Small joinery and stair workshops make fitted furniture, panels and turned newels to order, mostly one customer's job at a time. Sheet work and turned work alternate within a day. These workshops need one CNC router with a vacuum table and a rotary axis. The table must stay free for sheets while a turned job is still mounted, and changing between the two must not mean lifting heavy equipment.

The router stands in a dusty, unheated workshop on an uneven concrete floor, and one person runs it. Jobs vary, so the operator must be able to hold part sheets with the rest of the table uncovered, and to use the workshop's own clamps (M8, for 10 mm T-slots to DIN 650). The table surface must be renewable on the machine. The control cabinet, vacuum pump and water cooler are separate units. The pump has a 60 mm hose, the cooler 8 mm hoses.

| Need | Target or limit |
|---|---|
| Yearly volume | 60 |
| Routing travel | 2,000 × 3,000 × 200 mm |
| Turned stock | 400 mm diameter, 2,100 mm long, 100 kg |
| Stock rotation | up to 20 rpm |
| Floor space, all motion included | 3.6 × 4.2 m |
| Height | 2.05 m |
| Mass | 2,000 kg |
| Idle speed, level / upright | 60 / 6 m/min |
| Commanded step | 0.02 mm or finer |
| Spindle | 3 kW, 24,000 rpm |
| Cutter and dust shoe | 2 kg |
| Cutting force | 300 N, any direction |
| Load on table | 300 kg |
| Pull of one clamp | 5 kN |
| Vacuum zones | nine, each shut off by itself |
| Supply | 380 V three-phase, 5 kW |
| Floor out of level | 15 mm |

# The design

**What sizes the machine**

Three cases govern: 300 N at the tool in the worst place, a clamp pulling up with 5 kN, and 100 kg of stock between two chucks. At 200 mm radius the cutting force asks 60 N m of the rotary axis.

**1. The gantry moves, the table stands.** A 3.3 m table travelling 3 m would need over 6.3 m of floor; the limit is 4.2 m. A moving gantry also leaves heavy sheets at rest.

**2. The turned stock lies beside the table.** A rotary unit on the table would block it, and 400 mm stock won't pass under a carriage that clears the table by 260 mm. A second spindle would duplicate the head. So the beam runs 530 mm past the right column, and one spindle serves both, with nothing heavy to lift between sheet and turned work. The rotary axis lies 1,568 mm right of the table's middle; the tool reaches 1,620 mm.

**3. The beam is a closed steel tube, 150 × 280 × 5 mm.**
- I is about 44 × 10⁶ mm⁴. Head weight and cut, about 950 N, bend it 0.03 mm at mid-span (FL³/48EI, L = 2,500 mm).
- At the right end of travel, 370 mm past the post's centre, they bend it 0.013 mm.
- With the head there, the left rail still carries about 0.9 kN, so the gantry doesn't lift.

**4. Racks drive the long axes.** A 40 mm ball screw 3.6 m long whirls near 420 rpm, but needs 1,500 rpm for 60 m/min at 40 mm lead.
- A 24-tooth pinion moves 120 mm a turn. Direct drive at 4,000 steps a turn gives 0.03 mm, too coarse. A 3:1 belt gives 40 mm and 0.01 mm.
- Each 8.5 N m stepper holds 8.5 × 3 / 0.0191 = 1,335 N, about 1,250 N after losses, and is rated at 650 N.
- Each column has its own motor. A 300 N cut at x = 1,620 puts 366 N on the right one and −66 N on the left.
- X has one such unit. X, Y and Z run on size 25 profile rails.

**5. A ball screw drives Z.** Its 5 mm lead turns 4.5 N m into about 5,000 N peak, 2,000 N rated; weight and cut need 510 N. Unpowered, the slide turns the screw with 210 × 0.005 × 0.9 / 2π = 0.15 N m. Motor detent and drag alone should hold about 0.22 N m, too thin a margin above a hand. The Z motor therefore has a spring-applied brake of 2 N m, 13 times what the slide asks. It sits on the motor's rear, is 50 mm long and brings the hood to 1.87 m.

**6. A worm reducer turns the stock.** 8.5 × 30 × 0.65 gives 166 N m peak; the rating is 100 N m against the 60 needed. Each 380 mm chuck runs on two 30210 taper roller bearings. The tailstock slides on two supported round rails. Its clamping lever acts through a floating shoe, so the ball bushes don't take the clamping force.

**7. The table is nine PVC plates over steel.** PVC is airtight and the machine's own spindle can skim it; aluminium would need a spoil board.
- Plates are 25 mm thick, with 6 × 6 mm grooves at 40 mm for sealing cord. All metal in them lies at least 3 mm below the new surface.
- T-slot strips are screwed through the PVC into steel every 76 mm. A 5 kN pull between screws gives 5,000 × 76 / 4 / 760 = 125 MPa. Held only at the cross members, 380 mm apart, a strip would see 625 MPa. Short bearers therefore run under the middle slots; the side beams carry the outer ones.
- Nine hand valves sit behind the front panel, their levers outside, with one hose to each zone. Solenoid valves would add wiring for a setting made once a job.

**8. Ends of travel.** Rubber buffers meet steel stops 4 mm past the range on X and Y. A Y crash at full speed is estimated at 14 kN per buffer, still to be tested. At up to 60 m/min a column passes 400 mm stock with 34 mm to spare and can crush an arm, so a fence must keep people out, with gates that stay locked until all axes and the spindle have stopped. It must fit into the 0.35 m of width and 0.4 m of length that the floor limit leaves. This need is still missed: without the fence the machine doesn't protect its operator.

**9. Cables and hoses.** Cabinet leads plug into a box on the left of the bed. Lines run through the Y chain, up the left column, inside the beam and through the X chain to the head. Three covered hand holes reach the turns. There are five home switches, one per stepper; the two on Y also square the gantry.

**How it is made, at 60 a year**

- Frames: S235 tube, sawn, drilled in jigs and welded. Castings this long would need large patterns for few pieces.
- Rail and rack seats: welded pads, milled after stress relief. Only narrow strips are machined, but the bed needs a 4 m gantry mill.
- Columns and stocks: laser-cut plate, with a sawn tube in each column, welded, then faced or bored.
- Carriage, Z plate and screw supports: 6061, milled, to keep the head light.
- Covers: DC01 sheet, laser-cut and bent.
- Shafts and bearing cartridges: C45, turned.
- Bought: rails, racks, steppers, ball screw, reducer, chucks, spindle, valves and chains.

**Assembly and service**

1. Weld, machine and paint the bed and the rotary bed; bolt them together through three flanges and level them on nine M16 screws.
2. Fit manifold, valves and panel.
3. Fit Y rails, racks, blocks and columns, then the table.
4. Lower the beam on to its one dowel, square it, and tighten its screws in their 13 mm holes.
5. Build up the head; fit the three bench-built belt units and set their mesh.
6. Fit the headstock and align it with the tailstock; its M10 screws have 1.5 mm of play each way.
7. Fit chains, cables and covers, then set up the fence. Skim the table.

Belt units come off whole. Slots tighten the belts.

**Check against the brief**

| Target | Verdict |
|---|---|
| Travel | Met: 2,640 × 3,023 × 200 mm; the head must rise to pass the right column's cover |
| Turned stock | Size met, though 400 mm stock is wider than the 380 mm chucks and needs a smaller spigot at each end: 2,420 mm between jaws, 34 mm from 400 mm stock to the column. The rotary beam bends about 0.05 mm under the tailstock; 100 kg to be tested |
| Rotation 20 rpm | Motor at 600 rpm; torque there to be tested |
| Floor space, height | Floor space missed until the fence is worked out; the bare machine takes about 3.25 × 3.8 m. Height of the machine met: 1.87 m, or 1.89 m with the levelling screws fully extended |
| Mass | Estimated at 1,650 to 1,800 kg without the fence; to be weighed with it |
| Idle speeds | To be tested: the motors turn at 1,500 and 1,200 rpm, where steppers give far less torque |
| Step | Met: 0.01 mm |
| Spindle | Met by the bought unit, rated 3 kW and 24,000 rpm |
| 2 kg tool set | Met: without power the brake holds 2 N m, and the slide with this set asks 0.15 N m |
| 300 N cut | Drives met at the worst place; stiffness of columns and guides to be tested |
| 300 kg on table | PVC sags about 0.1 mm between members; sag of the long cross members to be tested |
| 5 kN clamp | M8 T-nuts for 10 mm slots fit the 10.5 mm mouth. Strip 125 MPa between screws, but a 15 mm T-nut bends its 4 mm lips with 2,500 × 2.6 × 6 / (15 × 4²) = 163 MPa, too near the 170 MPa yield of 6063-T6: it needs thicker lips or 6082-T6 before release. Longest bearer about 90 MPa, cross member under 100 MPa; its lift and the pull-out of the thread inserts to be tested |
| Nine zones, 60 mm hose | Met: nine valves, one to each zone, and a 60 mm spigot; two unions take the cooler's 8 mm hoses |
| Dusty, unheated workshop | Guards cover the Y rails except their rear 0.29 m; the X and Z rails have only their blocks' wipers, and the X rack lies open. Wear there is to be tested, and covers added if it shows. The cooling water needs antifreeze |
| 5 kW | About 3 / 0.8 + 0.5 = 4.25 kW while cutting; to be tested with all axes moving |
| Floor 15 mm | Met: 20 mm of lift |

**Trade-offs I accept**

- The collet nut rises 223 mm above the table, so over 200 mm work only 23 mm of tool clears.
- It clears 400 mm stock by 53 mm, and the chuck jaws by 57 mm when they stand 6 mm proud of the chuck; longer tools must go round.
- The tool stops 175 mm short of the table's rear edge, 102 mm short of its front edge and 30 mm short of its left edge, so those strips can't be skimmed to the end. They are milled 3 mm lower before the plates are fitted, as deep as skimming can ever go; sheets won't seal there, and the nine plates are all different.

**To do next: release waits for the fence of point 8 and for changes to the table, which the model below doesn't have**

1. Measure how long the axes and the spindle take to stop; the gates must stay locked for longer.
2. Place the gates so that 3 m sheets and 2.1 m stock can go in, and choose their locks.
3. Draw the fence within 3.6 × 4.2 m, open gates included.
4. Widen the joints between the PVC plates and their screw holes. The 1 mm joints take about 13 K of warming and the 6.6 mm holes about 7 K at the plates' corners; an unheated workshop can warm by more.
5. Thicken the lips of the T-slot strips, or make the strips of 6082-T6.

design.py (build123d, millimetres) builds the pieces and their assembly, and ends with product, the parts list, where each made piece names the folder of its shop programs. Its other words: bodies: what moves as one, the first standing still; joins: how the copies of a body hold; joints: a tree, each at 0 in the pose drawn; stops: copies that meet at the end of a range; couples: gears, screws, belts and cables; cables: drawn only; order: each copy with the way it comes from, and how far; show: about six seconds of the product at work; carries: the load of its use; yearly: how many are made in a year; spec: the ratings, loads, sizes and flows of such a product; drives: what moves each axis; tools: tool points with their payload. Part 1 of 5:

FILE: design.py
"""Moving-gantry CNC router, 2000 x 3000 x 200, with a nine-zone vacuum table and an outboard rotary axis."""

import math

from build123d import *


def spaced(pitch, count, middle=0):
    return [middle + pitch * (k - (count - 1) / 2) for k in range(count)]


def grid(xs, ys):
    return [(x, y) for x in xs for y in ys]


def square(across, along=None, middle=(0, 0)):
    return grid(spaced(across, 2, middle[0]), spaced(along or across, 2, middle[1]))


def circle(diameter, count, start=0):
    turns = [math.radians(start + 360 * k / count) for k in range(count)]
    return [(diameter / 2 * math.cos(a), diameter / 2 * math.sin(a)) for a in turns]


# ---------------------------------------------------------------- sizes
PITCH = {4: 0.7, 5: 0.8, 6: 1, 8: 1.25, 10: 1.5, 16: 2}  # ISO 261, coarse
CLEAR = {5: 5.5, 6: 6.6, 8: 9, 10: 11, 16: 17.5}  # ISO 273, medium
SETTING_HOLE = 13  # lets a piece be set by 1.5 each way on its M10 screws
SINK = {6: (11, 7), 8: (15, 9)}  # counterbores for ISO 4762 heads: diameter, depth
LEAD_IN, GRINDING = 0.5, 0.3
SHEET_T, PANEL_T, BRACKET_T = 1.5, 2, 3

# Bed frame. Tubes are (width, height, wall)
BED_L, BED_HALF, FRAME_TOP = 3680, 1090, 765
MAIN_TUBE, LEG_TUBE, LOW_TUBE = (120, 180, 4), (200, 200, 3), (100, 100, 3)
CROSS_TUBE, ARM_TUBE = (60, 100, 3), (40, 40, 3)
FOOT_T, CAP_T, VENT_D, RUN_OUT_D = 5, 20, 11, 7
SOLE_T, SOLE_RIM, SOLE_EAR, JACK_X, JACK_L = 15, 20, 50, 65, 50  # each sole has an ear for an M16 levelling screw and an anchor
TIE_FLANGE, TIE_BOLTS = (200, 280, 10), square(130, 244)
RIVET_NUT, RIVET_SHANK = {5: (7, 15), 6: (9, 16), 10: (13, 21)}, 8  # diameter and length, and the length without thread
EARTH_BOSS, EARTH_X, LUG_L, LUG_T, LUG_D = (20, 20, 15), -1090, 20, 1, 6
LEG_W, LEG_X, LEG_TOP = LEG_TUBE[0], 940, FRAME_TOP - MAIN_TUBE[1]
LEG_YS = spaced((BED_L - LEG_W) / 2, 3, BED_L / 2)
LEG_IN, LEG_OUT = LEG_X - LEG_W / 2, LEG_X + LEG_W / 2
SIDE_X, MAIN_Z = BED_HALF - MAIN_TUBE[0] / 2, FRAME_TOP - MAIN_TUBE[1] / 2
END_L, SIDE_L, CROSS_L = 2 * (BED_HALF - CAP_T), BED_L - 2 * MAIN_TUBE[0], 2 * (BED_HALF - MAIN_TUBE[0])
LOW_Z = 165
LOW_TOP = LOW_Z + LOW_TUBE[1] / 2
STOP_Y, STOP_Z = 25, 657  # the Y blocks slide on to their rails over the lugs
STOP_LUG, STOP_STUD, STOP_HEAD = (32, 32, 55), (16, 20), (32, 50)
FLAG = (20, 20, 35)  # target of a home switch

# Vacuum table
TABLE_T, PLATE_L, MIDDLE_W, OUTER_W, BUTT_GAP, TABLE_SINK = 25, 1100, 740, 680, 1, (14.5, 7)
OUTER_X, TABLE_HALF, TABLE_L = (MIDDLE_W + OUTER_W) / 2, MIDDLE_W / 2 + OUTER_W, 3 * PLATE_L
ZONE_YS = spaced(PLATE_L, 3, TABLE_L / 2)
CELL, GROOVE, CELLS_ALONG, MIDDLE_CELLS, OUTER_CELLS = 40, 6, 25, 17, 15
PORT_FLANGE, PORT_L, PORT_SEAT, PORT_DEEP, BARB_L = (46, 4), 60, 52, 12, 40  # the flange lies 8 under the work and 2 under the grooves
PORT_TIP, HOSE_D, HOSE_LAP = FRAME_TOP + TABLE_T - PORT_DEEP - PORT_L, 32, 28
MIDDLE_SLOTS, OUTER_SLOTS = spaced(CELL * (MIDDLE_CELLS - 1), 2), [CELL * (OUTER_CELLS - 1) / 2]
STRIP_L, STRIP_W, STRIP_H, STRIP_HOLES = 730, 26, 17, spaced(76, 10)  # a clamp's pull of 5 kN between two screws gives 125 MPa
T_MOUTH, T_ROOM, T_CHANNEL = (10.5, 4), (18, 7), (10.5, 3)  # DIN 650 slot 10 for M8; width, depth
POCKET_L, POCKET_W, POCKET_DEEP, POCKET_R = 800, 26.6, 20, 6.5  # all metal lies 3 deep, so that the spindle can skim the working area flat
CROSS_YS, SCREW_EDGE = spaced(380, 2), 15  # cross members under each zone
BEARER_START = CROSS_YS[1] + CROSS_TUBE[0] / 2  # tubes under the middle T-slots, from member to member; the side beams carry the outer ones
MIDDLE_BEARER_L = 2 * CROSS_YS[1] - CROSS_TUBE[0]
END_BEARER_L, FRONT_BEARER_L = (PLATE_L / 2 - edge - BEARER_START for edge in (CROSS_TUBE[0] / 2, MAIN_TUBE[0]))
G1_D, G1_PITCH, G1_DEEP, HOSE_BORE = 33.249, 2.309, 16, 25  # ISO 228 G1
GUARD_L, GUARD_SCREW_X, GUARD_HOLES = 1120, 1060, spaced(530, 3)
GUARD_YS = spaced(GUARD_L, 3, 1.5 * GUARD_L)  # each guard is three butted lengths
GUARD_FOLD = [(-9, 0), (26, 0), (58, 40), (90, 40), (90, 24)]  # from the line of its screws
REAR_COVER_LIP, REAR_COVER_GAP = 28, 2

# Valves
VALVE_XS, VALVE_Y, VALVE_Z = spaced(158, 9), 36, 362
VALVE_L, VALVE_AF, VALVE_BALL, VALVE_STEM, VALVE_NECK = 74, 40, 35, 10, 38
BARB_TIP = VALVE_Z + VALVE_L / 2 + BARB_L
LEVER_Z, LEVER_T, LEVER_L, STEM_FLATS = 40, 3, 112, 6
DISC_D, DISC_T, STEM_HOLE = 128, 1, 40
PANEL_W, PANEL_H, PANEL_Z = 2 * LEG_IN - 4, LEG_TOP - LOW_TOP - 4, (LEG_TOP + LOW_TOP) / 2
PANEL_STRIP, PANEL_INSET, PANEL_SCREW_ZS = (40, 8), 3, spaced(330, 2)
PANEL_SCREW_X = LEG_IN - PANEL_STRIP[0] / 2
MANIFOLD_TUBE, MANIFOLD_L, MANIFOLD_LIFT = (60, 80, 3), 1400, 8
MANIFOLD_Z = LOW_TOP + MANIFOLD_LIFT + MANIFOLD_TUBE[1] / 2
MANIFOLD_FOOT, MANIFOLD_SCREWS = 42, grid([27], spaced(30, 2))
NIPPLE_L = VALVE_Z - VALVE_L / 2 + G1_DEEP - MANIFOLD_Z - MANIFOLD_TUBE[1] / 2
SPIGOT_D, SPIGOT_WALL, SPIGOT_L, SPIGOT_X = 60, 2, 70, 79  # takes the pump's 60 mm hose

# Profile rails, size 25 (ISO 12090-1)
RAIL_W, RAIL_H, RAIL_WAIST, RAIL_PITCH, RAIL_HOLE, RAIL_SINK = 23, 22, 16.6, 60, 7, 9
BLOCK_W, BLOCK_H, BLOCK_GAP, BLOCK_DEEP, BLOCK_CAP = 48, 40, 5.5, 8, 13
BLOCK_L, LONG_BLOCK_L = 84, 104.6
BLOCK_HOLES, LONG_BLOCK_HOLES = square(35), square(50, 35)
Y_RAIL_L, Y_RAIL_Y, Y_RAIL_Z, Y_RAIL_PAD = 3600, 1850, 700, (35, 21)
X_RAIL_L, X_RAIL_GAUGE, X_RAIL_PAD = 3120, 236, (35, 10)
RAIL_SEAT, SHOULDER_H = (-13, RAIL_W / 2), 3  # a pad's free edge and its shoulder, from the line of screws
Z_RAIL_L, Z_RAIL_Z, Z_RAIL_XS = 580, 1345, spaced(130, 2)
Y_SEAT_X = BED_HALF + Y_RAIL_PAD[1]
Y_RANGE, X_RANGE, Z_RANGE = [-1883, 1140], [-1020, 1620], [-165, 35]
BUFFER_D, BUFFER_L, BUFFER_STUD = 15, 20, 8
Z_BUFFER_D, Z_BUFFER_L, Z_BUFFER_STUD = 25, 20, 12
# The head's end buffers and the gantry's Y buffers are struck end-on, 4 past the range
END_BUFFER_D, END_BUFFER_L, END_BUFFER_STUD, OVERTRAVEL = 40, 40, 12, 4
Y_BUFFER_D, Y_BUFFER_L, Y_BUFFER_STUD = 50, 50, 9
BUFFER_SEAT, BUFFER_OFFSET, BUFFER_SEAT_SCREWS = (20, 84, 10), 3, grid([0], spaced(66, 2))  # the Y buffers run beside rail and rack
X_STOP, X_STOP_Z = (45, 45, 25), 1255  # on the beam's face, under the upper rail: 9 kN gives 50 MPa in its welds
STRIKER, STRIKER_SCREWS, STRIKER_BUFFER = (70, 60, 45), square(44, 38), 25  # behind the carriage
SWITCH_D, SWITCH_PITCH, SWITCH_L, SWITCH_GAP = 12, 1, 55, 2  # IEC 60947-5-2, M12 x 1

# Helical racks and pinions, module 1.5: 5 mm from tooth to tooth, 120 mm a turn
MODULE, RACK_PITCH, PINION_TEETH, PRESSURE_ANGLE, BACKLASH = 1.5, 5, 24, 20, 0.15
HELIX = math.acos(math.pi * MODULE / RACK_PITCH)
FLANK = math.tan(math.radians(PRESSURE_ANGLE)) / math.cos(HELIX)
PINION_R = PINION_TEETH * RACK_PITCH / (2 * math.pi)
RACK_L, RACK_W, RACK_HOLE_Y, RACK_HOLE_PITCH = 700, 22, 12.5, 100
RACK_SEAT = (-10, RACK_W - MODULE - RACK_HOLE_Y)  # the racks' backs lie against the shoulder, which sets their pitch line
Y_RACK_L, Y_RACK_Y, Y_RACK_Z, Y_RACK_PAD = 5 * RACK_L, 1820, 620, (25, 25)
X_RACK_L, X_RACK_X, X_RACK_Y, X_RACK_PAD = 4 * RACK_L, 285, 2235, (25, 10)

# Steppers, NEMA 34
MOTOR_W, MOTOR_PILOT, MOTOR_FLANGE, MOTOR_SHAFT, MOTOR_SHAFT_L, MOTOR_KEY = 86, 73, 9, 14, 37, (5, 9.3)
MOTOR_HOLES, MOTOR_L, Z_MOTOR_L, ROTOR_D = square(69.6), 118, 80, 52
SOCKET_OUT, SOCKET_BACK = 51, 12
BRAKE_D, BRAKE_L = 70, 50  # on the Z motor's rear

# Belt unit, 3 to 1. z runs from the plate's inner face to the pinion, x to the motor
BELT_PITCH, BELT_TEETH, BELT_W, BELT_Z, BELT_CENTRES = 5, 90, 15, 11, 120.8  # HTD 5M
BELT_LAND, BELT_BACK, BIG_TEETH, SMALL_TEETH = 0.57, 1.17, 60, 20
BIG_R, SMALL_R = (n * BELT_PITCH / (2 * math.pi) for n in (BIG_TEETH, SMALL_TEETH))
BELT_LEAN = math.asin((BIG_R - SMALL_R) / BELT_CENTRES)
BELT_RUN = BELT_CENTRES * math.cos(BELT_LEAN)
PULLEY_FACE, PULLEY_FLANGE, SMALL_HUB, SET_SCREW_Z = 17, 1.5, (26, 29), 25
DRIVE_T, DRIVE_SLOTS, DRIVE_SLIDE = 10, grid((-20, 55), spaced(132, 2)), 6
DRIVE_STEP, DRIVE_END, DRIVE_HALF = 80, 176, 52
DRIVE_SIDE = [(DRIVE_END, DRIVE_HALF), (DRIVE_STEP, DRIVE_HALF), (DRIVE_STEP, 82), (-45, 82)]
DRIVE_OUTLINE = [(x, -y) for x, y in DRIVE_SIDE[::-1]] + DRIVE_SIDE
BELT_GUARD_START, BELT_GUARD_LAP, BELT_GUARD_RELIEF, BELT_GUARD_NOTCH, BELT_GUARD_SCREW_XS = -10, 13, 3, 48, (104, 138)
BALL_BORE, BALL_OD, BALL_W, BALL_INNER = 20, 42, 12, 27  # ISO 15, 6004 and 7004
BALL_ABUT, BALL_COLLAR, BALL_PCD, BALL_D = 36, 25, 31, 6.35
BALL_JOURNAL, BALL_SEAT = BALL_BORE + 0.01, BALL_OD - 0.01  # k5 and M7
CLIP_T, CLIP_GROOVE = 1.75, (44.5, 1.85)  # DIN 472, 42
HOUSING_D, HOUSING_FLANGE, HOUSING_SCREWS, HOUSING_MOUTH, HOUSING_END = 52, (78, 8), circle(65, 4, 45), -1, -56
DRIVE_BEARING_ZS = (-50, -18)
CLIP_Z = DRIVE_BEARING_ZS[1] + BALL_W
PINION_Z, PINION_W, PINION_KEY, PINION_KEY_Z, PINION_KEYWAY = 31, 26, (6, 6, 45), 27, (6, 12.8)  # DIN 6885
SHAFT_END, SHAFT_TAP = PINION_Z + PINION_W - 0.5, 16
RACK_SEAT_Z = PINION_Z + (PINION_W + RACK_W) / 2

# Gantry. Column outlines are (behind the beam's face, above the Y rail)
BEAM_TUBE, BEAM_R, BEAM_L, BEAM_CAP_T = (150, 280, 5), 8, 3170, 5
BEAM_X, BEAM_Y, BEAM_Z = 270, 2200, 1200
BEAM_BACK, BEAM_LOW, BEAM_TOP = BEAM_Y + BEAM_TUBE[0], BEAM_Z - BEAM_TUBE[1] / 2, BEAM_Z + BEAM_TUBE[1] / 2
BLOCK_PAD = (60, 50, 4)  # a Y block's seat on the column plate, milled after welding
COLUMN_T, COLUMN_IN = 15, Y_SEAT_X + BLOCK_H + BLOCK_PAD[2]
COLUMN_OUT = COLUMN_IN + COLUMN_T
COLUMN_FRONT, COLUMN_REAR, COLUMN_LOW, COLUMN_STEP, COLUMN_NECK, POST_FRONT = -212, 235, -175, 45, 90, 45
Y_BLOCKS, Y_PINION, BELT_ROOM, Y_SWITCH = (-150, 190), -70, 110, (100, -37)
SEAT_T, SEAT_FRONT, SEAT_L, SEAT_INBOARD, SEAT_BOLT_YS = 20, 5, 180, 40, spaced(144, 2)
SEAT_BOLTS, SEAT_DOWEL, DOWEL_D = grid(spaced(90, 2), SEAT_BOLT_YS), (0, SEAT_BOLT_YS[1]), 8
DOWEL_TIGHT, DOWEL_FREE = DOWEL_D - 0.02, DOWEL_D + 0.02  # reamed
SEAT_DUCT, SEAT_TOOLING = 60, grid(spaced(44, 2), SEAT_BOLT_YS)  # the cables' way, and holes for the screws that steady a column top for facing
POST_TUBE = (160, 100, 5)
POST_W, POST_DEEP, POST_L = *POST_TUBE[:2], BEAM_LOW - 2 * SEAT_T - Y_RAIL_Z - COLUMN_STEP
POST_X, POST_Y, POST_Z = COLUMN_OUT + POST_W / 2, BEAM_Y + POST_FRONT + POST_DEEP / 2, Y_RAIL_Z + COLUMN_STEP + POST_L / 2
DUCT_D, DUCT_Y, FEED_X, FEED_Z = 50, POST_FRONT + POST_DEEP / 2, 560, 1150  # cable ways
HAND_HOLE_D, HAND_HOLE_XS, HAND_HOLE_Z = 90, (-POST_X, FEED_X + 130, POST_X), 1210  # in the beam's rear wall, where the cables turn
HAND_COVER_W, HAND_COVER_SCREWS = 120, square(100)
COVER_FOLD = [(SEAT_FRONT - SHEET_T, 338), (SEAT_FRONT - SHEET_T, 305), (-210, 135), (-210, -110)]
BOX_FOLD = [(-165, -110), (-165, -310), (90, -310), (90, -110)]
LIP_SCREW_XS, SIDE_SCREW_Y, SIDE_SCREW_ZS = spaced(130, 2), 76, spaced(180, 2)
COLUMN_TEE, COLUMN_LUG, JUNCTION_W, TEE_STUD = (86, 0), (35, 25), 14, 23  # oil and earth
PUMP_HEAD, PUMP_SCREW_XS = (104, 74, 84), spaced(124, 2)

# Energy chains and their trays
CHAIN_W, CHAIN_H, CHAIN_R, CHAIN_LINK, CHAIN_WALL, CHAIN_SCREWS = 112, 35, 100, 50, 6, grid([0], spaced(50, 2))
CHAIN_RISE = 2 * CHAIN_R + CHAIN_H
BRACKET_W, BRACKET_LEG, BRACKET_UP, BRACKET_SCREW_XS, BRACKET_CHAIN = 90, 110, 73, spaced(60, 2), 60
TRAY_W, TRAY_H, ARM_L, ARM_TOP = 130, 50, 260, 240
Y_TRAY_X, Y_TRAY_L, Y_TRAY_SCREW_XS = -COLUMN_OUT - BRACKET_CHAIN, 1920, spaced(86, 2)
Y_CHAIN_FIXED, Y_CHAIN_END, Y_CHAIN_BEND = 2040, BEAM_Y + 190, 3060
UNION_D, UNION_L, UNION_Y, UNION_UP = 16, 18, 1930, 34
X_TRAY_X, X_TRAY_L, X_TRAY_SCREWS, X_TRAY_SCREW_Z = -410, 1600, spaced(380, 5), 36
X_CHAIN_FIXED, X_CHAIN_BEND, Y_TRAY_Y = 300, -550, (LEG_YS[1] + LEG_YS[2]) / 2
CONNECTOR_BOX, CONNECTOR_Y = (108, 200, 100), 1800  # its top stays 48 under the gantry's motor box
SOCKET, SOCKET_YS, SOCKET_UP, PLUG_HOOD, PLUG_GLAND = (84, 40, 24), spaced(100, 2), 74, 76, (30, 28)

HEAD_W, CARRIAGE_T, CARRIAGE_LOW, CARRIAGE_TOP, CHANNEL = 210, 40, 1050, 1640, (80, 20)
CARRIAGE_BACK = BEAM_Y - X_RAIL_PAD[1] - BLOCK_H
CARRIAGE_FACE, CARRIAGE_Z = CARRIAGE_BACK - CARRIAGE_T, (CARRIAGE_LOW + CARRIAGE_TOP) / 2
X_BLOCKS = grid(Z_RAIL_XS, spaced(X_RAIL_GAUGE, 2, BEAM_Z))
SADDLE_T, SADDLE_L, SADDLE_WINDOW, SADDLE_SCREW_XS = 20, 325, (45, 309), (-92, -25, 25, 92)
SADDLE_TOP = BEAM_TOP + X_RACK_PAD[1] + RACK_SEAT_Z
SADDLE_Z, SADDLE_DUCT, SADDLE_LUG, X_SWITCH = SADDLE_TOP - SADDLE_T / 2, 90, (94, 50), (-94, 140)
JUNCTION_ZS = [*spaced(X_RAIL_GAUGE, 2, BEAM_Z), 1450]  # oil junctions behind the carriage
X_TRAY_Z, X_CHAIN_Y = SADDLE_Z - BRACKET_UP - CHAIN_RISE - PANEL_T, CARRIAGE_BACK + SADDLE_L + BRACKET_T - BRACKET_CHAIN
SLIDE_T, SLIDE_H, SLIDE_Z, SLIDE_BACK = 20, 404, 1382, CARRIAGE_FACE - BLOCK_H
SLIDE_FACE = SLIDE_BACK - SLIDE_T
Z_BLOCKS = grid(Z_RAIL_XS, (1331, 1537))
SCREW_D, SCREW_LEAD, SCREW_Y = 25, 5, 2100
NUT_D, NUT_L, NUT_FLANGE, NUT_FLATS = 40, 51, (62, 10), 48  # DIN 69051, 25 x 5
NUT_SEAT, NUT_HOLES = NUT_D + 0.1, circle(51, 2) + circle(51, 4, 45)
NUT_BLOCK, NUT_Z, NUT_BLOCK_SCREWS = (74, 54, 40), 1430, square(58, 20)
CHANNEL_FLOOR, Z_SWITCH_Z = CARRIAGE_FACE + CHANNEL[1], NUT_Z + (NUT_BLOCK[2] + NUT_FLANGE[1]) / 2 + Z_RANGE[1]
STOP_RING = (28, 52, 20)  # bore, diameter, height; the nut block presses it on the foot block, 3.3 MPa at the drive's peak
UPPER_BUFFERS = grid(spaced(40, 2), [-38])  # meet the Z plate between its blocks
FOOT_BLOCK, FOOT_SEAT, FOOT_SCREWS = (78, 56, 40), (BALL_OD + 0.02, BALL_W + 1), square(60, 20)
FOOT_BLOCK_TOP = NUT_Z - NUT_BLOCK[2] / 2 + Z_RANGE[0] - OVERTRAVEL - STOP_RING[2]
FOOT_BLOCK_Z = FOOT_BLOCK_TOP - FOOT_BLOCK[2] / 2
TOP_BLOCK, TOP_SCREW_XS, PAIR_PROUD = (HEAD_W - 4, 102, 25), (-88, -53, 53, 88), 3
TOP_FACE = CARRIAGE_TOP + TOP_BLOCK[2]
SCREW_TOP, SCREW_LOW = TOP_FACE + PAIR_PROUD - 2 * BALL_W, FOOT_BLOCK_TOP - FOOT_BLOCK[2] + BALL_W
STOOL_H, STOOL_GAP, STOOL_BORE, STOOL_WINDOW, COUPLING = 70, 0.4, 37, 30, (34, 40)
MOTOR_SEAT, PAIR_SEAT = (MOTOR_PILOT + 0.1, 3), BALL_OD + 0.1
COUPLING_Z = TOP_FACE + STOOL_H - MOTOR_SHAFT_L - 1
SPINDLE_D, SPINDLE_Z, SPINDLE_TOP, SPINDLE_OUT = 100, 978, 352, 65
SPINDLE_Y, SPINDLE_PORTS, SPINDLE_PLUG = SLIDE_FACE - SPINDLE_OUT, [(-18, -24), (18, -24)], (0, 14)
CLAMP_H, CLAMP_Z, CLAMP_R, CLAMP_BASE, CLAMP_LUG, CLAMP_SLIT, CLAMP_FILLET = 92, 1227, 61, (200, 20), (70, 34), 2, 8.5
CLAMP_SCREWS, PINCH_X, PINCH_ZS = square(174, 62), 60, spaced(30, 3)
OILER, OILER_Z, OILER_SCREW_XS, OILER_PORTS = (105, 30, 18), 1558, spaced(92, 2), spaced(16, 5)
OILER_EAR, OIL_HOLE_Z = 21, 1500
HOOD_FOLD = [(340, -255), (340, 100), (180, 230), (-93, 230), (-128, 195), (-128, 17)]  # from the carriage's top rear edge
HOOD_SKIRT, HOOD_GLAND, GLAND_D = -22, (-60, 122), 32
HOOD_SCREWS = [(-10, -50), (-10, -190), (195, SADDLE_Z - CARRIAGE_TOP)]

# Rotary axis. On each stock z runs along the axis from its wall toward its chuck
ROTARY_X, AXIS_Z, ROTARY_TOP, ROTARY_PAD, ROTARY_GAUGE = 1568, 760, 450, (70, 12), 130
ROTARY_TUBE, ROTARY_LEG, TIE_Z, ROTARY_FRAME = (LEG_W, LEG_W, 4), (LEG_W, 100, 4), 235, ROTARY_TOP - ROTARY_PAD[1]
TIE_L, ROTARY_PAD_YS = ROTARY_X - LEG_W / 2 - LEG_OUT - TIE_FLANGE[2], spaced(BED_L / 2, 2, BED_L / 2)
ROUND_D, ROUND_Z, ROUND_FOOT, ROUND_L, ROUND_Y = 25, 33, (50, 6), 3000, 2130  # SBR25
ROUND_HOLES = grid(spaced(200, 15), spaced(35, 2))
BUSH_L, BUSH_W, BUSH_H, BUSH_HOLES, BUSH_DEEP = 65, 60, 60, square(40), 13  # SBR25UU
BASE_T, BASE_W, WALL_T, WEB_T, WEB_H = 18, 214, 15, 10, 90
BASE_KEEL, BASE_TOOLING = (40, 2), 25  # a base's two seats are milled after welding; the strip between them has a fixture's hole near each end
HEAD_Y, HEAD_L, HEAD_WALL_W, HEAD_UP, HEAD_BASE = 503, 285, 192, 122, (-393, 57)
HEAD_DOWN, HEAD_BOLTS = AXIS_Z - ROTARY_TOP - BASE_T, grid(spaced(165, 2), (-360, 35))
HEAD_COVER_YS, HATCH_TOP = (70, -90, -250), 20
TAIL_Y, TAIL_L, TAIL_R, TAIL_BASE, TAIL_BUSHES = 945, 160, 83, (-271, 72), (-240, 38)
TAIL_DOWN, TAIL_COVER_YS, TAIL_LOCK = HEAD_DOWN - BUSH_H, (-30, -190), (-ROTARY_GAUGE / 2, -190)
TAPER_BORE, TAPER_OD, TAPER_W, TAPER_CUP, TAPER_CONE, TAPER_ABUT = 50, 90, 21.75, 17, 20, 80  # ISO 355, 30210
TAPER_JOURNAL, TAPER_SEAT = TAPER_BORE + 0.02, TAPER_OD - 0.03  # m5 and N7
REAR_JOURNAL, SEAL_LAND, JOURNAL_Z = TAPER_BORE - 0.02, TAPER_BORE - 0.1, -9  # g6, for the cone that the nut sets, and h11: the front cone slides over both
SEAL_LEAD_IN, REAR_RELIEF = (1.8, 3), (42.7, 3)  # DIN 3760, on the radius and along it; DIN 76 thread undercut
CARTRIDGE_D, CARTRIDGE_T, CARTRIDGE_PILOT, CARTRIDGE_END, CUP_Z = 156, 28, 100, -21, -10
SPOT_FACE = (CARTRIDGE_D + 2, 3)  # a cartridge's seat, milled into the wall after welding; a stock's length runs from seat to seat
WALL_IN, WALL_TOOLING = WALL_T - SPOT_FACE[1], grid(spaced(130, 2), [-85])  # holes for the screws that steady it meanwhile
CARTRIDGE_SCREWS, REDUCER_SCREWS = circle(130, 4), circle(130, 4, 45)
CONE_Z, SEAL_Z, SEAL_W, COLLAR_D = CUP_Z + TAPER_W, 15, 10, 70
LOCK_NUT, REAR_NUT, SMALL_LOCK_NUT = (50, 70, 11), (45, 65, 10), (20, 32, 6)  # DIN 981 KM10, KM9 and KM4: thread, diameter, height
CHUCK_D, CHUCK_H, CHUCK_BORE, REGISTER, CHUCK_PCD = 380, 98, 135, (325, 4), 350  # K11 380, plain back
CHUCK_TURN, JAW_H, A_SWITCH = 52, 55, (0, -130)  # the switch lies 45 inside the circle of the chuck's bolts
CHUCK_BOLTS = circle(CHUCK_PCD, 3, CHUCK_TURN + 60)
PULLER_HOLES = circle(140, 4, 45)  # to draw a backplate off
BACKPLATE_Z, BACKPLATE_T, NOSE_KEY, NOSE_KEYWAY = 42, 25, (14, 9, 30), (14, 28.8)  # DIN 6885 section and depths
CHUCK_Z, NOSE_END = BACKPLATE_Z + BACKPLATE_T - REGISTER[1], BACKPLATE_Z + BACKPLATE_T + 13
REDUCER_W, REDUCER_H, REDUCER_L, REDUCER_RISE, REDUCER_SPIGOT = 190, 240, 130, 20, (110, 3)  # worm reducer, size 90
WORM_Y, WORM_D, WORM_RATIO, REDUCER_INPUT = 90, 35, 30, 140
OUTPUT_D, OUTPUT_KEY, OUTPUT_KEYWAY, OUTPUT_PROUD = 35, (10, 8, 80), (10, 20.8), 18  # DIN 6885
REDUCER_Z = -HEAD_L - CARTRIDGE_T
SHOE_L, SHOE_BORE, SHOE_HOLES, BUSH_BODY, BUSH_MOUTH = 30, ROUND_D + 0.1, grid([0], spaced(40, 2)), 42, 15
SHOULDER_SCREW_D = 8  # ISO 7379: shoulder diameter, h8
SHOULDER_SCREW_L = 20  # shoulder length, +0.25 / 0
SHOULDER_SCREW_M = 6  # thread, major diameter
SHOULDER_SCREW_PITCH = 1  # thread pitch
SHOULDER_SCREW_B = 11  # thread length below the shoulder, neck included
SHOULDER_SCREW_NECK = 4.58  # neck diameter between thread and shoulder
SHOULDER_SCREW_NECKW = 2.6  # neck length, without thread
SHOULDER_SCREW_RELIEF = 2  # grinding relief under the head, where the shoulder doesn't guide
SHOULDER_SCREW_HEAD = 13  # head diameter
SHOULDER_SCREW_K = 5.5  # head height
SHOULDER_SCREW_HEX = 4  # hexagon socket, across flats
SHOULDER_SCREW_SOCKET = 3.3  # socket depth
SHOE_FLOAT, SHOULDER_HOLE = SHOULDER_SCREW_L - BASE_T, SHOULDER_SCREW_D + 0.2
TAIL_STOP_Y, RAIL_STOP, RAIL_STOP_SCREWS, RAIL_STOP_BUFFER = 3660, (50, 25, 70), grid(spaced(32, 2), [0]), 54
TAIL_RANGE = [HEAD_Y + 2 * (CHUCK_Z + CHUCK_H + JAW_H) - TAIL_Y, TAIL_STOP_Y - RAIL_STOP[1] / 2 - BUFFER_L - BUSH_L / 2 + TAIL_BUSHES[0] - TAIL_Y]


def rail_holes(length):
    return spaced(RAIL_PITCH, round(length / RAIL_PITCH))


def rack_holes(length):
    return spaced(RACK_HOLE_PITCH, length // RACK_HOLE_PITCH)


def plate_screws(width):
    sides = spaced(width - 2 * SCREW_EDGE, 2)
    return grid(sides + [0], spaced(PLATE_L - 2 * SCREW_EDGE, 2)) + grid(sides, CROSS_YS)


ZONES = grid((-OUTER_X, 0, OUTER_X), ZONE_YS)
TABLE_PLATES = ["Front left table plate", "Left table plate", "Rear left table plate", "Front table plate", "Middle table plate", "Rear table plate",
                "Front right table plate", "Right table plate", "Rear right table plate"]  # in the order of the zones
SKIM_DEEP, REACH = 3, (X_RANGE[1] - X_RANGE[0], Y_RANGE[1] - Y_RANGE[0])  # what the spindle can skim
REACH_MIDDLE = (sum(X_RANGE) / 2, SPINDLE_Y + sum(Y_RANGE) / 2)
STRIPS = grid([*MIDDLE_SLOTS, *spaced(2 * (OUTER_X + OUTER_SLOTS[0]), 2)], ZONE_YS)
TABLE_SCREWS = [(x + u, y + v) for x, y in ZONES for u, v in plate_screws(OUTER_W if x else MIDDLE_W)]
STRIP_SCREWS = [(x, y + v) for x, y in STRIPS for v in STRIP_HOLES]
REAR_SCREWS = grid(spaced(OUTER_X, 3), (TABLE_L + SCREW_EDGE, BED_L - SCREW_EDGE))
GUARD_SCREWS = grid(spaced(2 * GUARD_SCREW_X, 2), [y + v for y, v in grid(GUARD_YS, GUARD_HOLES)])
FRONT_RAIL_NUTS = [(side * (MANIFOLD_L / 2 + x), y + VALVE_Y - LOW_TUBE[0] / 2) for side in (-1, 1) for x, y in MANIFOLD_SCREWS]
ARM_NUTS = [(Y_TRAY_X + LEG_OUT + ARM_L / 2 + x, 0) for x in Y_TRAY_SCREW_XS]
CARRIAGE_SCREWS = [(x + u, z + v - CARRIAGE_Z) for x, z in X_BLOCKS for u, v in BLOCK_HOLES]
SLIDE_SCREWS = [(x + v, z + u - SLIDE_Z) for x, z in Z_BLOCKS for u, v in LONG_BLOCK_HOLES]
COLUMN_SCREWS = [(y + u, v) for y in Y_BLOCKS for u, v in BLOCK_HOLES]

# ---------------------------------------------------------------- features
X, Y, Z = Vector(1, 0, 0), Vector(0, 1, 0), Vector(0, 0, 1)
LOW, HIGH = (Align.CENTER, Align.CENTER, Align.MIN), (Align.CENTER, Align.CENTER, Align.MAX)


def level(z):
    return Plane.XY.offset(z)


def holes(points, z, d, depth):
    """Holes down from the height z."""
    with Locations(*[(x, y, z) for x, y in points]):
        Cylinder(d / 2, depth, align=HIGH, mode=Mode.SUBTRACT)


def side_holes(points, way, d, depth):
    """Holes from each point along that way."""
    with Locations(*[Plane(p, z_dir=way) for p in points]):
        Cylinder(d / 2, depth, align=LOW, mode=Mode.SUBTRACT)


def sunk_holes(points, z, size, depth):
    """Counterbored clearance holes for cap screws."""
    holes(points, z, CLEAR[size], depth)
    holes(points, z, *SINK[size])


def seat(z, d, depth):
    """A bore on the axis, down from the height z, with a lead-in."""
    holes([(0, 0)], z, d, depth)
    with Locations((0, 0, z)):
        Cone(d / 2, d / 2 + LEAD_IN, LEAD_IN, align=HIGH, mode=Mode.SUBTRACT)


def rod(d, low, high, points=((0, 0),), mode=Mode.ADD):
    with Locations(*[(x, y, low) for x, y in points]):
        Cylinder(d / 2, high - low, align=LOW, mode=mode)


def keyed_bore(d, keyway, low, high):
    """A hub's bore with its keyway toward +x."""
    rod(d, low, high, mode=Mode.SUBTRACT)
    with Locations((keyway[1] / 2, 0, low)):
        Box(keyway[1], keyway[0], high - low, align=LOW, mode=Mode.SUBTRACT)


def key_floor(d, key):
    return d / 2 - {6: 3.5, 10: 5, 14: 5.5}[key[0]]  # DIN 6885 depths in the shaft


def keyseat(d, key, z):
    """A shaft's closed keyway toward +x."""
    with BuildSketch(Plane.YZ.offset(key_floor(d, key))) as slot:
        with Locations((0, z)):
            SlotOverall(key[2], key[0], rotation=90)
    extrude(slot.sketch, amount=key[1], mode=Mode.SUBTRACT)


def tube_section(plane, size, radius=None):
    width, height, wall = size
    radius = radius or 2 * wall
    with BuildSketch(plane) as section:
        RectangleRounded(width, height, radius)
        RectangleRounded(width - 2 * wall, height - 2 * wall, radius - wall, mode=Mode.SUBTRACT)
    return section.sketch


def outline(points, radius=0, plane=Plane.XY):
    with BuildSketch(plane) as sketch:
        clockwise = sum((b[0] - a[0]) * (b[1] + a[1]) for a, b in zip(points, [*points[1:], points[0]])) > 0
        Polygon(*(points[::-1] if clockwise else points), align=None)
        if radius:
            fillet(sketch.vertices(), radius)
    return sketch.sketch


def folded(plane, points, t, radius=None):
    """The section of a bent sheet that lies left of the line through the points; the inside radius is t unless given."""
    near, inner = [Vector(p) for p in points], radius or t
    normals = [Z.cross(b - a).normalized() for a, b in zip(near, near[1:])]
    far = [p + (m + n) * t / (1 + m.dot(n)) for p, m, n in zip(near, normals[:1] + normals, normals + normals[-1:])]
    lefts = [m.cross(n).Z > 0 for m, n in zip(normals, normals[1:])]
    with BuildSketch(plane) as section:
        with BuildLine():
            FilletPolyline(near, radius=[inner + t * left for left in lefts])
            FilletPolyline(far, radius=[inner + t * (not left) for left in lefts])
            Line(near[0], far[0])
            Line(near[-1], far[-1])
        make_face()
    return section.sketch


def stepped(start, steps):
    """The (radius, z) outline of a shaft from its steps (diameter, z of the step's end); every outer corner has a lead-in."""
    radii, ends, points = [0, *(d / 2 for d, _ in steps), 0], [start, *(z for _, z in steps)], []
    for below, above, z in zip(radii, radii[1:], ends):
        if above > below:
            points += [(below, z), (above - LEAD_IN, z), (above, z + LEAD_IN)]
        else:
            points += [(below, z - LEAD_IN), (below - LEAD_IN, z), (above, z)]
    return points


def turned(points, mode=Mode.ADD):
    revolve(outline(points, plane=Plane.XZ), Axis.Z, mode=mode)


def neck(d, low, high):
    """Brings a shaft down to that diameter between two heights."""
    turned([(d / 2, low), (d, low), (d, high), (d / 2, high)], Mode.SUBTRACT)


def lying_tube(size, length):
    with BuildPart() as tube:
        extrude(tube_section(Plane.YZ, size), amount=length / 2, both=True)
    return tube.part


def standing_tube(size, length):
    with BuildPart() as tube:
        extrude(tube_section(Plane.XY, size), amount=length)
    return tube.part


def tube_plate(size, t, hole=0, radius=None):
    """A plate that closes a tube's end."""
    with BuildPart() as plate:
        with BuildSketch():
            RectangleRounded(size[0], size[1], radius or 2 * size[2])
        extrude(amount=t)
        if hole:
            holes([(0, 0)], t, hole, t)
    return plate.part


def sole(size):
    """The plate under a leg; its ear points to +y."""
    width, depth, wall = size
    with BuildPart() as plate:
        with BuildSketch():
            with Locations((0, SOLE_EAR / 2)):
                RectangleRounded(width, depth + SOLE_EAR, 2 * wall)
            RectangleRounded(width - 2 * SOLE_RIM, depth - 2 * SOLE_RIM, SOLE_RIM, mode=Mode.SUBTRACT)
        extrude(amount=SOLE_T)
        for x, d in ((JACK_X, 16), (-JACK_X, CLEAR[16])):
            holes([(x, (depth + SOLE_EAR) / 2)], SOLE_T, d, SOLE_T)
    return plate.part


def pad(size, span, length, screw_xs, depth):
    """A flat bar whose seat and shoulder (toward +y) are milled, and then tapped M6, after welding. Each run is butted lengths"""
    (width, height), (edge, shoulder) = size, span
    with BuildPart() as bar:
        section = [(edge, 0), (edge + width, 0), (edge + width, height + SHOULDER_H), (shoulder, height + SHOULDER_H), (shoulder, height), (edge, height)]
        extrude(outline(section, plane=Plane.YZ), amount=length / 2, both=True)
        holes(grid(screw_xs, [0]), height, 6, depth)
    return bar.part


def on_tube(screws, size, length, place):
    """Those of the screws that fall on a tube, in its own coordinates."""
    own = [Plane(place).to_local_coords(Vector(point)) for point in screws]
    return [(p.X, p.Y) for p in own if abs(p.X) < length / 2 and abs(p.Y) < size[0] / 2]


def top_tube(size, length, x, y, turn=0):
    """A tube under the table, with its middle at x, y: it is drilled for a rivet nut under every screw."""
    with BuildPart() as tube:
        add(lying_tube(size, length))
        for d, screws in ((6, TABLE_SCREWS), (5, STRIP_SCREWS + GUARD_SCREWS)):
            own = on_tube(screws, size, length, Pos(x, y) * Rot(0, 0, turn))
            if own:
                holes(own, size[1] / 2, RIVET_NUT[d][0], size[2])
    return tube.part


# ---------------------------------------------------------------- bed frame
def make_leg():
    return standing_tube(LEG_TUBE, LEG_TOP - FOOT_T - SOLE_T)


def make_tie_leg():
    with BuildPart() as leg:
        add(make_leg())
        side_holes([(LEG_W / 2, y, TIE_Z - SOLE_T + z) for y, z in TIE_BOLTS], -X, RIVET_NUT[10][0], LEG_TUBE[2])
    return leg.part


def make_sole():
    return sole(LEG_TUBE)


def make_leg_plate():
    return tube_plate(LEG_TUBE, FOOT_T, VENT_D)


def make_end_beam():
    with BuildPart() as beam:
        add(top_tube(MAIN_TUBE, END_L, 0, MAIN_TUBE[0] / 2))
        side_holes([(x, MAIN_TUBE[0] / 2, 0) for x in (-SIDE_X, SIDE_X)], -Y, VENT_D, MAIN_TUBE[2])  # vents
    return beam.part


def make_beam_cap():
    return tube_plate(MAIN_TUBE, CAP_T)


def make_right_side_beam():
    return top_tube(MAIN_TUBE, SIDE_L, SIDE_X, BED_L / 2, 90)


def make_left_side_beam():
    with BuildPart() as beam:
        add(make_right_side_beam())
        mirror(about=Plane.XZ, mode=Mode.REPLACE)
    return beam.part


def make_cross_member():
    return top_tube(CROSS_TUBE, CROSS_L, 0, ZONE_YS[0] + CROSS_YS[0])


def make_joint_member():  # lies under the joint of two table plates
    return top_tube(CROSS_TUBE, CROSS_L, 0, PLATE_L)


def make_middle_bearer():
    return top_tube(ARM_TUBE, MIDDLE_BEARER_L, MIDDLE_SLOTS[0], ZONE_YS[0], 90)


def make_end_bearer():
    return top_tube(ARM_TUBE, END_BEARER_L, MIDDLE_SLOTS[0], ZONE_YS[0] + BEARER_START + END_BEARER_L / 2, 90)


def make_front_bearer():
    return top_tube(ARM_TUBE, FRONT_BEARER_L, MIDDLE_SLOTS[0], ZONE_YS[0] - BEARER_START - FRONT_BEARER_L / 2, -90)


def make_low_rail():
    return lying_tube(LOW_TUBE, 2 * LEG_IN)


def make_front_rail():
    with BuildPart() as rail:
        add(make_low_rail())
        holes(FRONT_RAIL_NUTS, LOW_TUBE[1] / 2, RIVET_NUT[5][0], LOW_TUBE[2])
    return rail.part


def make_side_rail():
    return lying_tube(CROSS_TUBE, LEG_YS[1] - LEG_YS[0] - LEG_W)


def make_y_rail_pad():
    return pad(Y_RAIL_PAD, RAIL_SEAT, Y_RAIL_L / 2, rail_holes(Y_RAIL_L / 2), 17)


def make_y_rack_pad():
    return pad(Y_RACK_PAD, RACK_SEAT, RACK_L, rack_holes(RACK_L), 14)


def make_panel_strip():
    with BuildPart() as strip:
        Box(LEG_TOP - LOW_TOP, *PANEL_STRIP, align=LOW)
        holes(grid(PANEL_SCREW_ZS, [0]), PANEL_STRIP[1], 5, PANEL_STRIP[1])
    return strip.part


def make_tray_arm():
    with BuildPart() as arm:
        add(lying_tube(ARM_TUBE, ARM_L))
        holes(ARM_NUTS, ARM_TUBE[1] / 2, RIVET_NUT[5][0], ARM_TUBE[2])
    return arm.part


def make_earth_boss():
    with BuildPart() as boss:
        Box(*EARTH_BOSS, align=LOW)
        holes([(0, 0)], EARTH_BOSS[2], 5, EARTH_BOSS[2])
    return boss.part


def make_earth_lug():
    """Its barrel points along +x."""
    with BuildPart() as lug:
        rod(10, 0, LUG_T)
        Box(LUG_L, LUG_D - 2, LUG_T, align=(Align.MIN, Align.CENTER, Align.MIN))
        with Locations(Plane((LUG_L, 0, LUG_D / 2 + 0.2), z_dir=-X)):
            Cylinder(LUG_D / 2, LUG_L / 2, align=LOW)
        holes([(0, 0)], LUG_T, 5.3, LUG_T)
    return lug.part


def make_home_flag():
    with BuildPart() as flag:
        Box(*FLAG, align=LOW)
    return flag.part


def make_stop_lug():
    with BuildPart() as lug:
        Box(*STOP_LUG, align=LOW)
        holes([(0, 0)], STOP_LUG[2], STOP_STUD[0], STOP_STUD[1] + 7)
    return lug.part


STOP_PROFILE = stepped(-STOP_STUD[1], [(STOP_STUD[0], 0), STOP_HEAD])
STOP_RELIEF = (13, 3)  # DIN 76 thread undercut


def make_stop_pin():
    with BuildPart() as pin:
        turned(STOP_PROFILE)
        neck(STOP_RELIEF[0], -STOP_RELIEF[1], 0)
        holes(circle(20, 2), STOP_HEAD[1], CLEAR[5], 6)  # for a pin spanner
    return pin.part


def make_tie():
    return lying_tube(LEG_TUBE, TIE_L)


def make_tie_flange():
    width, height, t = TIE_FLANGE
    with BuildPart() as flange:
        with BuildSketch():
            RectangleRounded(width, height, 6)
            RectangleRounded(LEG_W - 2 * t, LEG_W - 2 * t, t, mode=Mode.SUBTRACT)
        extrude(amount=t)
        holes(TIE_BOLTS, t, CLEAR[10], t)
    return flange.part


def make_rotary_beam():
    with BuildPart() as beam:
        add(lying_tube(ROTARY_TUBE, BED_L - 2 * ROTARY_LEG[1]))
        side_holes([(0, 0, -LEG_W / 2)], Z, VENT_D, ROTARY_TUBE[2])  # vent
        run_outs = [(ROUND_Y - BED_L / 2 + x, side + y) for side in spaced(ROTARY_GAUGE, 2) for x, y in ROUND_HOLES]
        holes(run_outs, LEG_W / 2, RUN_OUT_D, ROTARY_TUBE[2])  # room for the taps under the pads
        holes([(HEAD_Y + z - BED_L / 2, x) for x, z in HEAD_BOLTS], LEG_W / 2, VENT_D, ROTARY_TUBE[2])
    return beam.part


def make_rotary_leg():
    return standing_tube(ROTARY_LEG, ROTARY_FRAME - FOOT_T - SOLE_T)


def make_rotary_sole():
    return sole(ROTARY_LEG)


def make_rotary_prop():
    return standing_tube(ROTARY_LEG, ROTARY_FRAME - LEG_W - SOLE_T)


def make_rotary_leg_plate():
    with BuildPart() as plate:
        add(tube_plate(ROTARY_LEG, FOOT_T))
        vents = [(side + x, TAIL_STOP_Y - BED_L + ROTARY_LEG[1] / 2) for side in spaced(ROTARY_GAUGE, 2) for x, _ in RAIL_STOP_SCREWS]
        holes(vents, FOOT_T, VENT_D, FOOT_T)  # also room for the taps under the rail stops
    return plate.part


def rotary_pad(middle, d, bolts):
    """Each pad is two butted lengths"""
    with BuildPart() as bar:
        Box(BED_L / 2, *ROTARY_PAD, align=LOW)
        holes([(ROUND_Y + x - middle, y) for x, y in ROUND_HOLES if abs(ROUND_Y + x - middle) < BED_L / 4], ROTARY_PAD[1], 6, ROTARY_PAD[1])
        holes([(x - middle, y) for x, y in bolts], ROTARY_PAD[1], d, ROTARY_PAD[1])
    return bar.part


def make_rotary_pad():
    return rotary_pad(ROTARY_PAD_YS[0], 10, [(HEAD_Y + z, x - math.copysign(ROTARY_GAUGE / 2, x)) for x, z in HEAD_BOLTS])


def make_rear_rotary_pad():
    return rotary_pad(ROTARY_PAD_YS[1], 8, [(TAIL_STOP_Y, x) for x, _ in RAIL_STOP_SCREWS])


# ---------------------------------------------------------------- table and vacuum
def table_grooves(cells, slots):
    """A zone's grooves along and across the bed, as pairs of ends. Those across stop short of the T-slot pockets."""
    xs, ys = spaced(CELL, cells + 1), spaced(CELL, CELLS_ALONG + 1)
    left, right = xs[0] + CELL * (min(slots) < 0), xs[-1] - CELL
    across = [((left, y), (right, y)) if abs(y) < POCKET_L / 2 + GROOVE else ((xs[0], y), (xs[-1], y)) for y in ys]
    return [((x, ys[0]), (x, ys[-1])) for x in xs], across


def table_plate(width, cells, slots):
    with BuildPart() as plate:
        Box(width - BUTT_GAP, PLATE_L - BUTT_GAP, TABLE_T, align=LOW)
        holes(plate_screws(width), TABLE_T, CLEAR[6], TABLE_T)
        holes(plate_screws(width), TABLE_T, *TABLE_SINK)
        with BuildSketch(level(TABLE_T)):
            with Locations(*grid(slots, [0])):
                RectangleRounded(POCKET_W, POCKET_L, POCKET_R)
        extrude(amount=-POCKET_DEEP, mode=Mode.SUBTRACT)
        holes(grid(slots, STRIP_HOLES), TABLE_T, CLEAR[5], TABLE_T)
        holes([(0, 0)], TABLE_T, G1_D, TABLE_T)
        holes([(0, 0)], TABLE_T, PORT_SEAT, PORT_DEEP)
        for grooves in table_grooves(cells, slots):  # one floor, on which the sealing cord lies all round
            with BuildSketch(level(TABLE_T)):
                for a, b in grooves:
                    SlotCenterPoint(((a[0] + b[0]) / 2, (a[1] + b[1]) / 2), b, GROOVE)
            extrude(amount=-GROOVE, mode=Mode.SUBTRACT)
    return plate.part


def make_middle_table_plate():
    return table_plate(MIDDLE_W, MIDDLE_CELLS, MIDDLE_SLOTS)


def make_right_table_plate():
    return table_plate(OUTER_W, OUTER_CELLS, OUTER_SLOTS)


def low_edged(plate, zone):
    """That zone's table plate: its strips beyond the spindle's reach are milled as low as skimming can go."""
    way = -1 if zone[0] < 0 else 1  # the left plates are turned round
    with BuildPart() as low:
        add(plate)
        with BuildSketch(level(TABLE_T)):
            Rectangle(2 * BED_L, 2 * BED_L)
            with Locations((way * (REACH_MIDDLE[0] - zone[0]), way * (REACH_MIDDLE[1] - zone[1]))):
                Rectangle(*REACH, mode=Mode.SUBTRACT)
        extrude(amount=-SKIM_DEEP, mode=Mode.SUBTRACT)
    return low.part


def make_front_left_table_plate():
    return low_edged(make_right_table_plate(), ZONES[0])


def make_left_table_plate():
    return low_edged(make_right_table_plate(), ZONES[1])


def make_rear_left_table_plate():
    return low_edged(make_right_table_plate(), ZONES[2])


def make_front_table_plate():
    return low_edged(make_middle_table_plate(), ZONES[3])


def make_rear_table_plate():
    return low_edged(make_middle_table_plate(), ZONES[5])


def make_front_right_table_plate():
    return low_edged(make_right_table_plate(), ZONES[6])


def make_rear_right_table_plate():
    return low_edged(make_right_table_plate(), ZONES[8])


def strip_section():
    lip, room = STRIP_H - T_MOUTH[1], STRIP_H - T_MOUTH[1] - T_ROOM[1]
    half = [(STRIP_W, 0), (STRIP_W, STRIP_H), (T_MOUTH[0], STRIP_H), (T_MOUTH[0], lip), (T_ROOM[0], lip), (T_ROOM[0], room),
            (T_CHANNEL[0], room), (T_CHANNEL[0], room - T_CHANNEL[1])]
    return [(w / 2, z) for w, z in half] + [(-w / 2, z) for w, z in half[::-1]]


def make_t_slot_strip():
    with BuildPart() as strip:
        extrude(outline(strip_section(), plane=Plane.YZ), amount=STRIP_L / 2, both=True)
        holes(grid(STRIP_HOLES, [0]), STRIP_H, CLEAR[5], STRIP_H)
    return strip.part


def make_rail_guard():
    with BuildPart() as guard:
        extrude(folded(Plane.XZ, GUARD_FOLD, SHEET_T), amount=(GUARD_L - BUTT_GAP) / 2, both=True)
        holes(grid([0], GUARD_HOLES), SHEET_T, CLEAR[5], SHEET_T)
        holes(grid([(GUARD_FOLD[2][0] + GUARD_FOLD[3][0]) / 2], GUARD_HOLES[::2]), GUARD_FOLD[2][1] + SHEET_T, CLEAR[5], SHEET_T)  # it hangs by these for coating
    return guard.part


def make_rear_cover():
    length = BED_L - TABLE_L
    with BuildPart() as cover:
        extrude(folded(Plane.YZ, [(REAR_COVER_GAP, 0), (length, 0), (length, REAR_COVER_LIP)], PANEL_T), amount=TABLE_HALF, both=True)
        holes([(x, y - TABLE_L) for x, y in REAR_SCREWS], PANEL_T, CLEAR[6], PANEL_T)
    return cover.part


def make_valve_panel():
    with BuildPart() as panel:
        with BuildSketch():
            RectangleRounded(PANEL_W, PANEL_H, 2)
        extrude(amount=PANEL_T)
        holes(grid(VALVE_XS, [VALVE_Z - PANEL_Z]), PANEL_T, STEM_HOLE, PANEL_T)
        holes(grid(spaced(2 * PANEL_SCREW_X, 2), PANEL_SCREW_ZS), PANEL_T, CLEAR[5], PANEL_T)
    return panel.part


def make_legend_disc():
    with BuildPart() as disc:
        rod(DISC_D, 0, DISC_T)
        holes([(0, 0)], DISC_T, STEM_HOLE, DISC_T)
    return disc.part

def make_manifold():
    with BuildPart() as manifold:
        add(lying_tube(MANIFOLD_TUBE, MANIFOLD_L))
        holes(grid(VALVE_XS, [0]), MANIFOLD_TUBE[1] / 2, HOSE_BORE, MANIFOLD_TUBE[2])
        side_holes([(SPIGOT_X, MANIFOLD_TUBE[0] / 2, 0)], -Y, SPIGOT_D - 2 * SPIGOT_WALL, MANIFOLD_TUBE[2])
    return manifold.part


def make_manifold_end():  # closes the manifold and is its foot
    with BuildPart() as end:
        fold = [(0, MANIFOLD_LIFT + MANIFOLD_TUBE[1] + 5), (0, 0), (MANIFOLD_FOOT, 0)]
        extrude(folded(Plane.XZ, fold, BRACKET_T), amount=MANIFOLD_TUBE[0] / 2, both=True)
        holes(MANIFOLD_SCREWS, BRACKET_T, CLEAR[5], BRACKET_T)
    return end.part


def make_pump_spigot():
    with BuildPart() as spigot:
        rod(SPIGOT_D, 0, SPIGOT_L)
        holes([(0, 0)], SPIGOT_L, SPIGOT_D - 2 * SPIGOT_WALL, SPIGOT_L)
    return spigot.part


def make_weld_nipple():
    with BuildPart() as nipple:
        rod(G1_D, 0, NIPPLE_L)
        holes([(0, 0)], NIPPLE_L, HOSE_BORE + 1, NIPPLE_L)
    return nipple.part


def make_valve_body():
    with BuildPart() as body:
        Cylinder(VALVE_AF / 2 - 0.5, VALVE_L - 2 * G1_DEEP, rotation=(0, 90, 0))
        for side in (-1, 1):
            with BuildSketch(Plane.YZ.offset(side * VALVE_L / 2)):
                RegularPolygon(VALVE_AF / 2, 6, major_radius=False)
            extrude(amount=-side * (G1_DEEP + 2))
        rod(2 * VALVE_STEM, 0, VALVE_NECK)
        Cylinder(HOSE_BORE / 2, VALVE_L, rotation=(0, 90, 0), mode=Mode.SUBTRACT)
        for side in (-1, 1):
            side_holes([(side * VALVE_L / 2, 0, 0)], X * -side, G1_D, G1_DEEP)
        Sphere(VALVE_BALL / 2 + 0.1, mode=Mode.SUBTRACT)
        holes([(0, 0)], VALVE_NECK, VALVE_STEM + 0.2, VALVE_NECK)
    return body.part


def make_valve_ball():
    with BuildPart() as ball:
        Sphere(VALVE_BALL / 2)
        rod(VALVE_STEM, 0, LEVER_Z)
        with BuildSketch(level(LEVER_Z)):  # two flats carry the lever
            Circle(VALVE_STEM / 2)
            Rectangle(VALVE_STEM, STEM_FLATS + 1, mode=Mode.INTERSECT)
        extrude(amount=LEVER_T - 0.3)
        rod(6, LEVER_Z, LEVER_Z + LEVER_T + 7)
        Cylinder(HOSE_BORE / 2, VALVE_L, rotation=(0, 90, 0), mode=Mode.SUBTRACT)
    return ball.part


def make_valve_lever():
    with BuildPart() as lever:
        extrude(folded(Plane.XZ, [(-11, 0), (14, 0), (30, 14), (LEVER_L - 4, 14)], LEVER_T), amount=10, both=True)
        with BuildSketch(Plane.YZ.offset(34)):  # the grip
            with Locations((0, 14 + LEVER_T / 2)):
                RectangleRounded(23, 7, 3)
        extrude(amount=LEVER_L - 34)
        with BuildSketch():
            Circle(VALVE_STEM / 2 + 0.05)
            Rectangle(2 * VALVE_STEM, STEM_FLATS + 1.1, mode=Mode.INTERSECT)
        extrude(amount=LEVER_T, mode=Mode.SUBTRACT)
    return lever.part


def make_hose_barb():
    with BuildPart() as barb:
        rod(G1_D, -G1_DEEP + 2, 0)
        with BuildSketch():
            RegularPolygon(18, 6, major_radius=False)
        extrude(amount=8)
        rod(HOSE_BORE + 1, 8, BARB_L)
        holes([(0, 0)], BARB_L, HOSE_BORE - 4, BARB_L + G1_DEEP)
    return barb.part


def make_hose_clip():  # DIN 3017
    with BuildPart() as clip:
        Cylinder(HOSE_D / 2 + 0.7, 9)
        with Locations((HOSE_D / 2 + 4, 0)):
            Cylinder(4, 20, rotation=(90, 0, 0))
        Cylinder(HOSE_D / 2 + 0.05, 9, mode=Mode.SUBTRACT)
    return clip.part


def make_vacuum_port():
    with BuildPart() as port:
        turned(stepped(-PORT_L, [(HOSE_BORE + 1, PORT_DEEP - TABLE_T), (G1_D, 0), PORT_FLANGE]))
        holes([(0, 0)], PORT_FLANGE[1], HOSE_BORE - 4, PORT_L + PORT_FLANGE[1])
    return port.part


# ---------------------------------------------------------------- guides, racks and belt units
def rail_section(play=0):
    w, n, h = RAIL_W / 2 + play, RAIL_WAIST / 2 + play, RAIL_H
    half = [(w, 0), (w, 0.45 * h), (n, 0.58 * h), (n, 0.68 * h), (w, 0.8 * h), (w, h - 1 + play), (w - 1, h + play)]
    return outline(half + [(-y, z) for y, z in half[::-1]], plane=Plane.YZ)


def profile_rail(length):
    with BuildPart() as rail:
        extrude(rail_section(), amount=length / 2, both=True)
        holes(grid(rail_holes(length), [0]), RAIL_H, RAIL_HOLE, RAIL_H)
        holes(grid(rail_holes(length), [0]), RAIL_H, SINK[6][0], RAIL_SINK)
    return rail.part


def make_y_rail():
    return profile_rail(Y_RAIL_L)


def make_x_rail():
    return profile_rail(X_RAIL_L)


def make_z_rail():
    return profile_rail(Z_RAIL_L)


def guide_block(length, screws):
    with BuildPart() as block:
        with Locations((0, 0, BLOCK_GAP)):
            Box(length - 2 * BLOCK_CAP, BLOCK_W, BLOCK_H - BLOCK_GAP, align=LOW)
            Box(length, BLOCK_W - 1.5, BLOCK_H - BLOCK_GAP - 1.5, align=LOW)  # end caps and wipers
        extrude(rail_section(0.1), amount=length / 2, both=True, mode=Mode.SUBTRACT)
        holes(screws, BLOCK_H, 6, BLOCK_DEEP)
    return block.part


def make_y_block():
    return guide_block(BLOCK_L, BLOCK_HOLES)


def make_x_block():
    return guide_block(BLOCK_L, BLOCK_HOLES)


def make_z_block():
    return guide_block(LONG_BLOCK_L, LONG_BLOCK_HOLES)


def make_rack():
    """Teeth toward -y, the pitch line on y = 0. The ends follow the teeth, so that lengths butt."""
    slant, half = RACK_W * math.tan(HELIX), (RACK_PITCH / 2 - BACKLASH) / 2
    tip, root, back = -MODULE, 1.25 * MODULE, RACK_W - MODULE
    tooth = [(side * (half + FLANK * y), y) for side, y in ((-1, root), (-1, tip), (1, tip), (1, root))]
    teeth = [(x + u, y) for x in spaced(RACK_PITCH, RACK_L // RACK_PITCH) for u, y in tooth]
    corners = [(-RACK_L / 2, back), (-RACK_L / 2, root), *teeth, (RACK_L / 2, root), (RACK_L / 2, back)]
    with BuildPart() as rack:
        extrude(outline([(x - slant / 2, y) for x, y in corners]), amount=math.hypot(slant, RACK_W), dir=Vector(slant, 0, RACK_W).normalized())
        sunk_holes(grid(rack_holes(RACK_L), [RACK_HOLE_Y]), RACK_W, 6, RACK_W)
    return rack.part
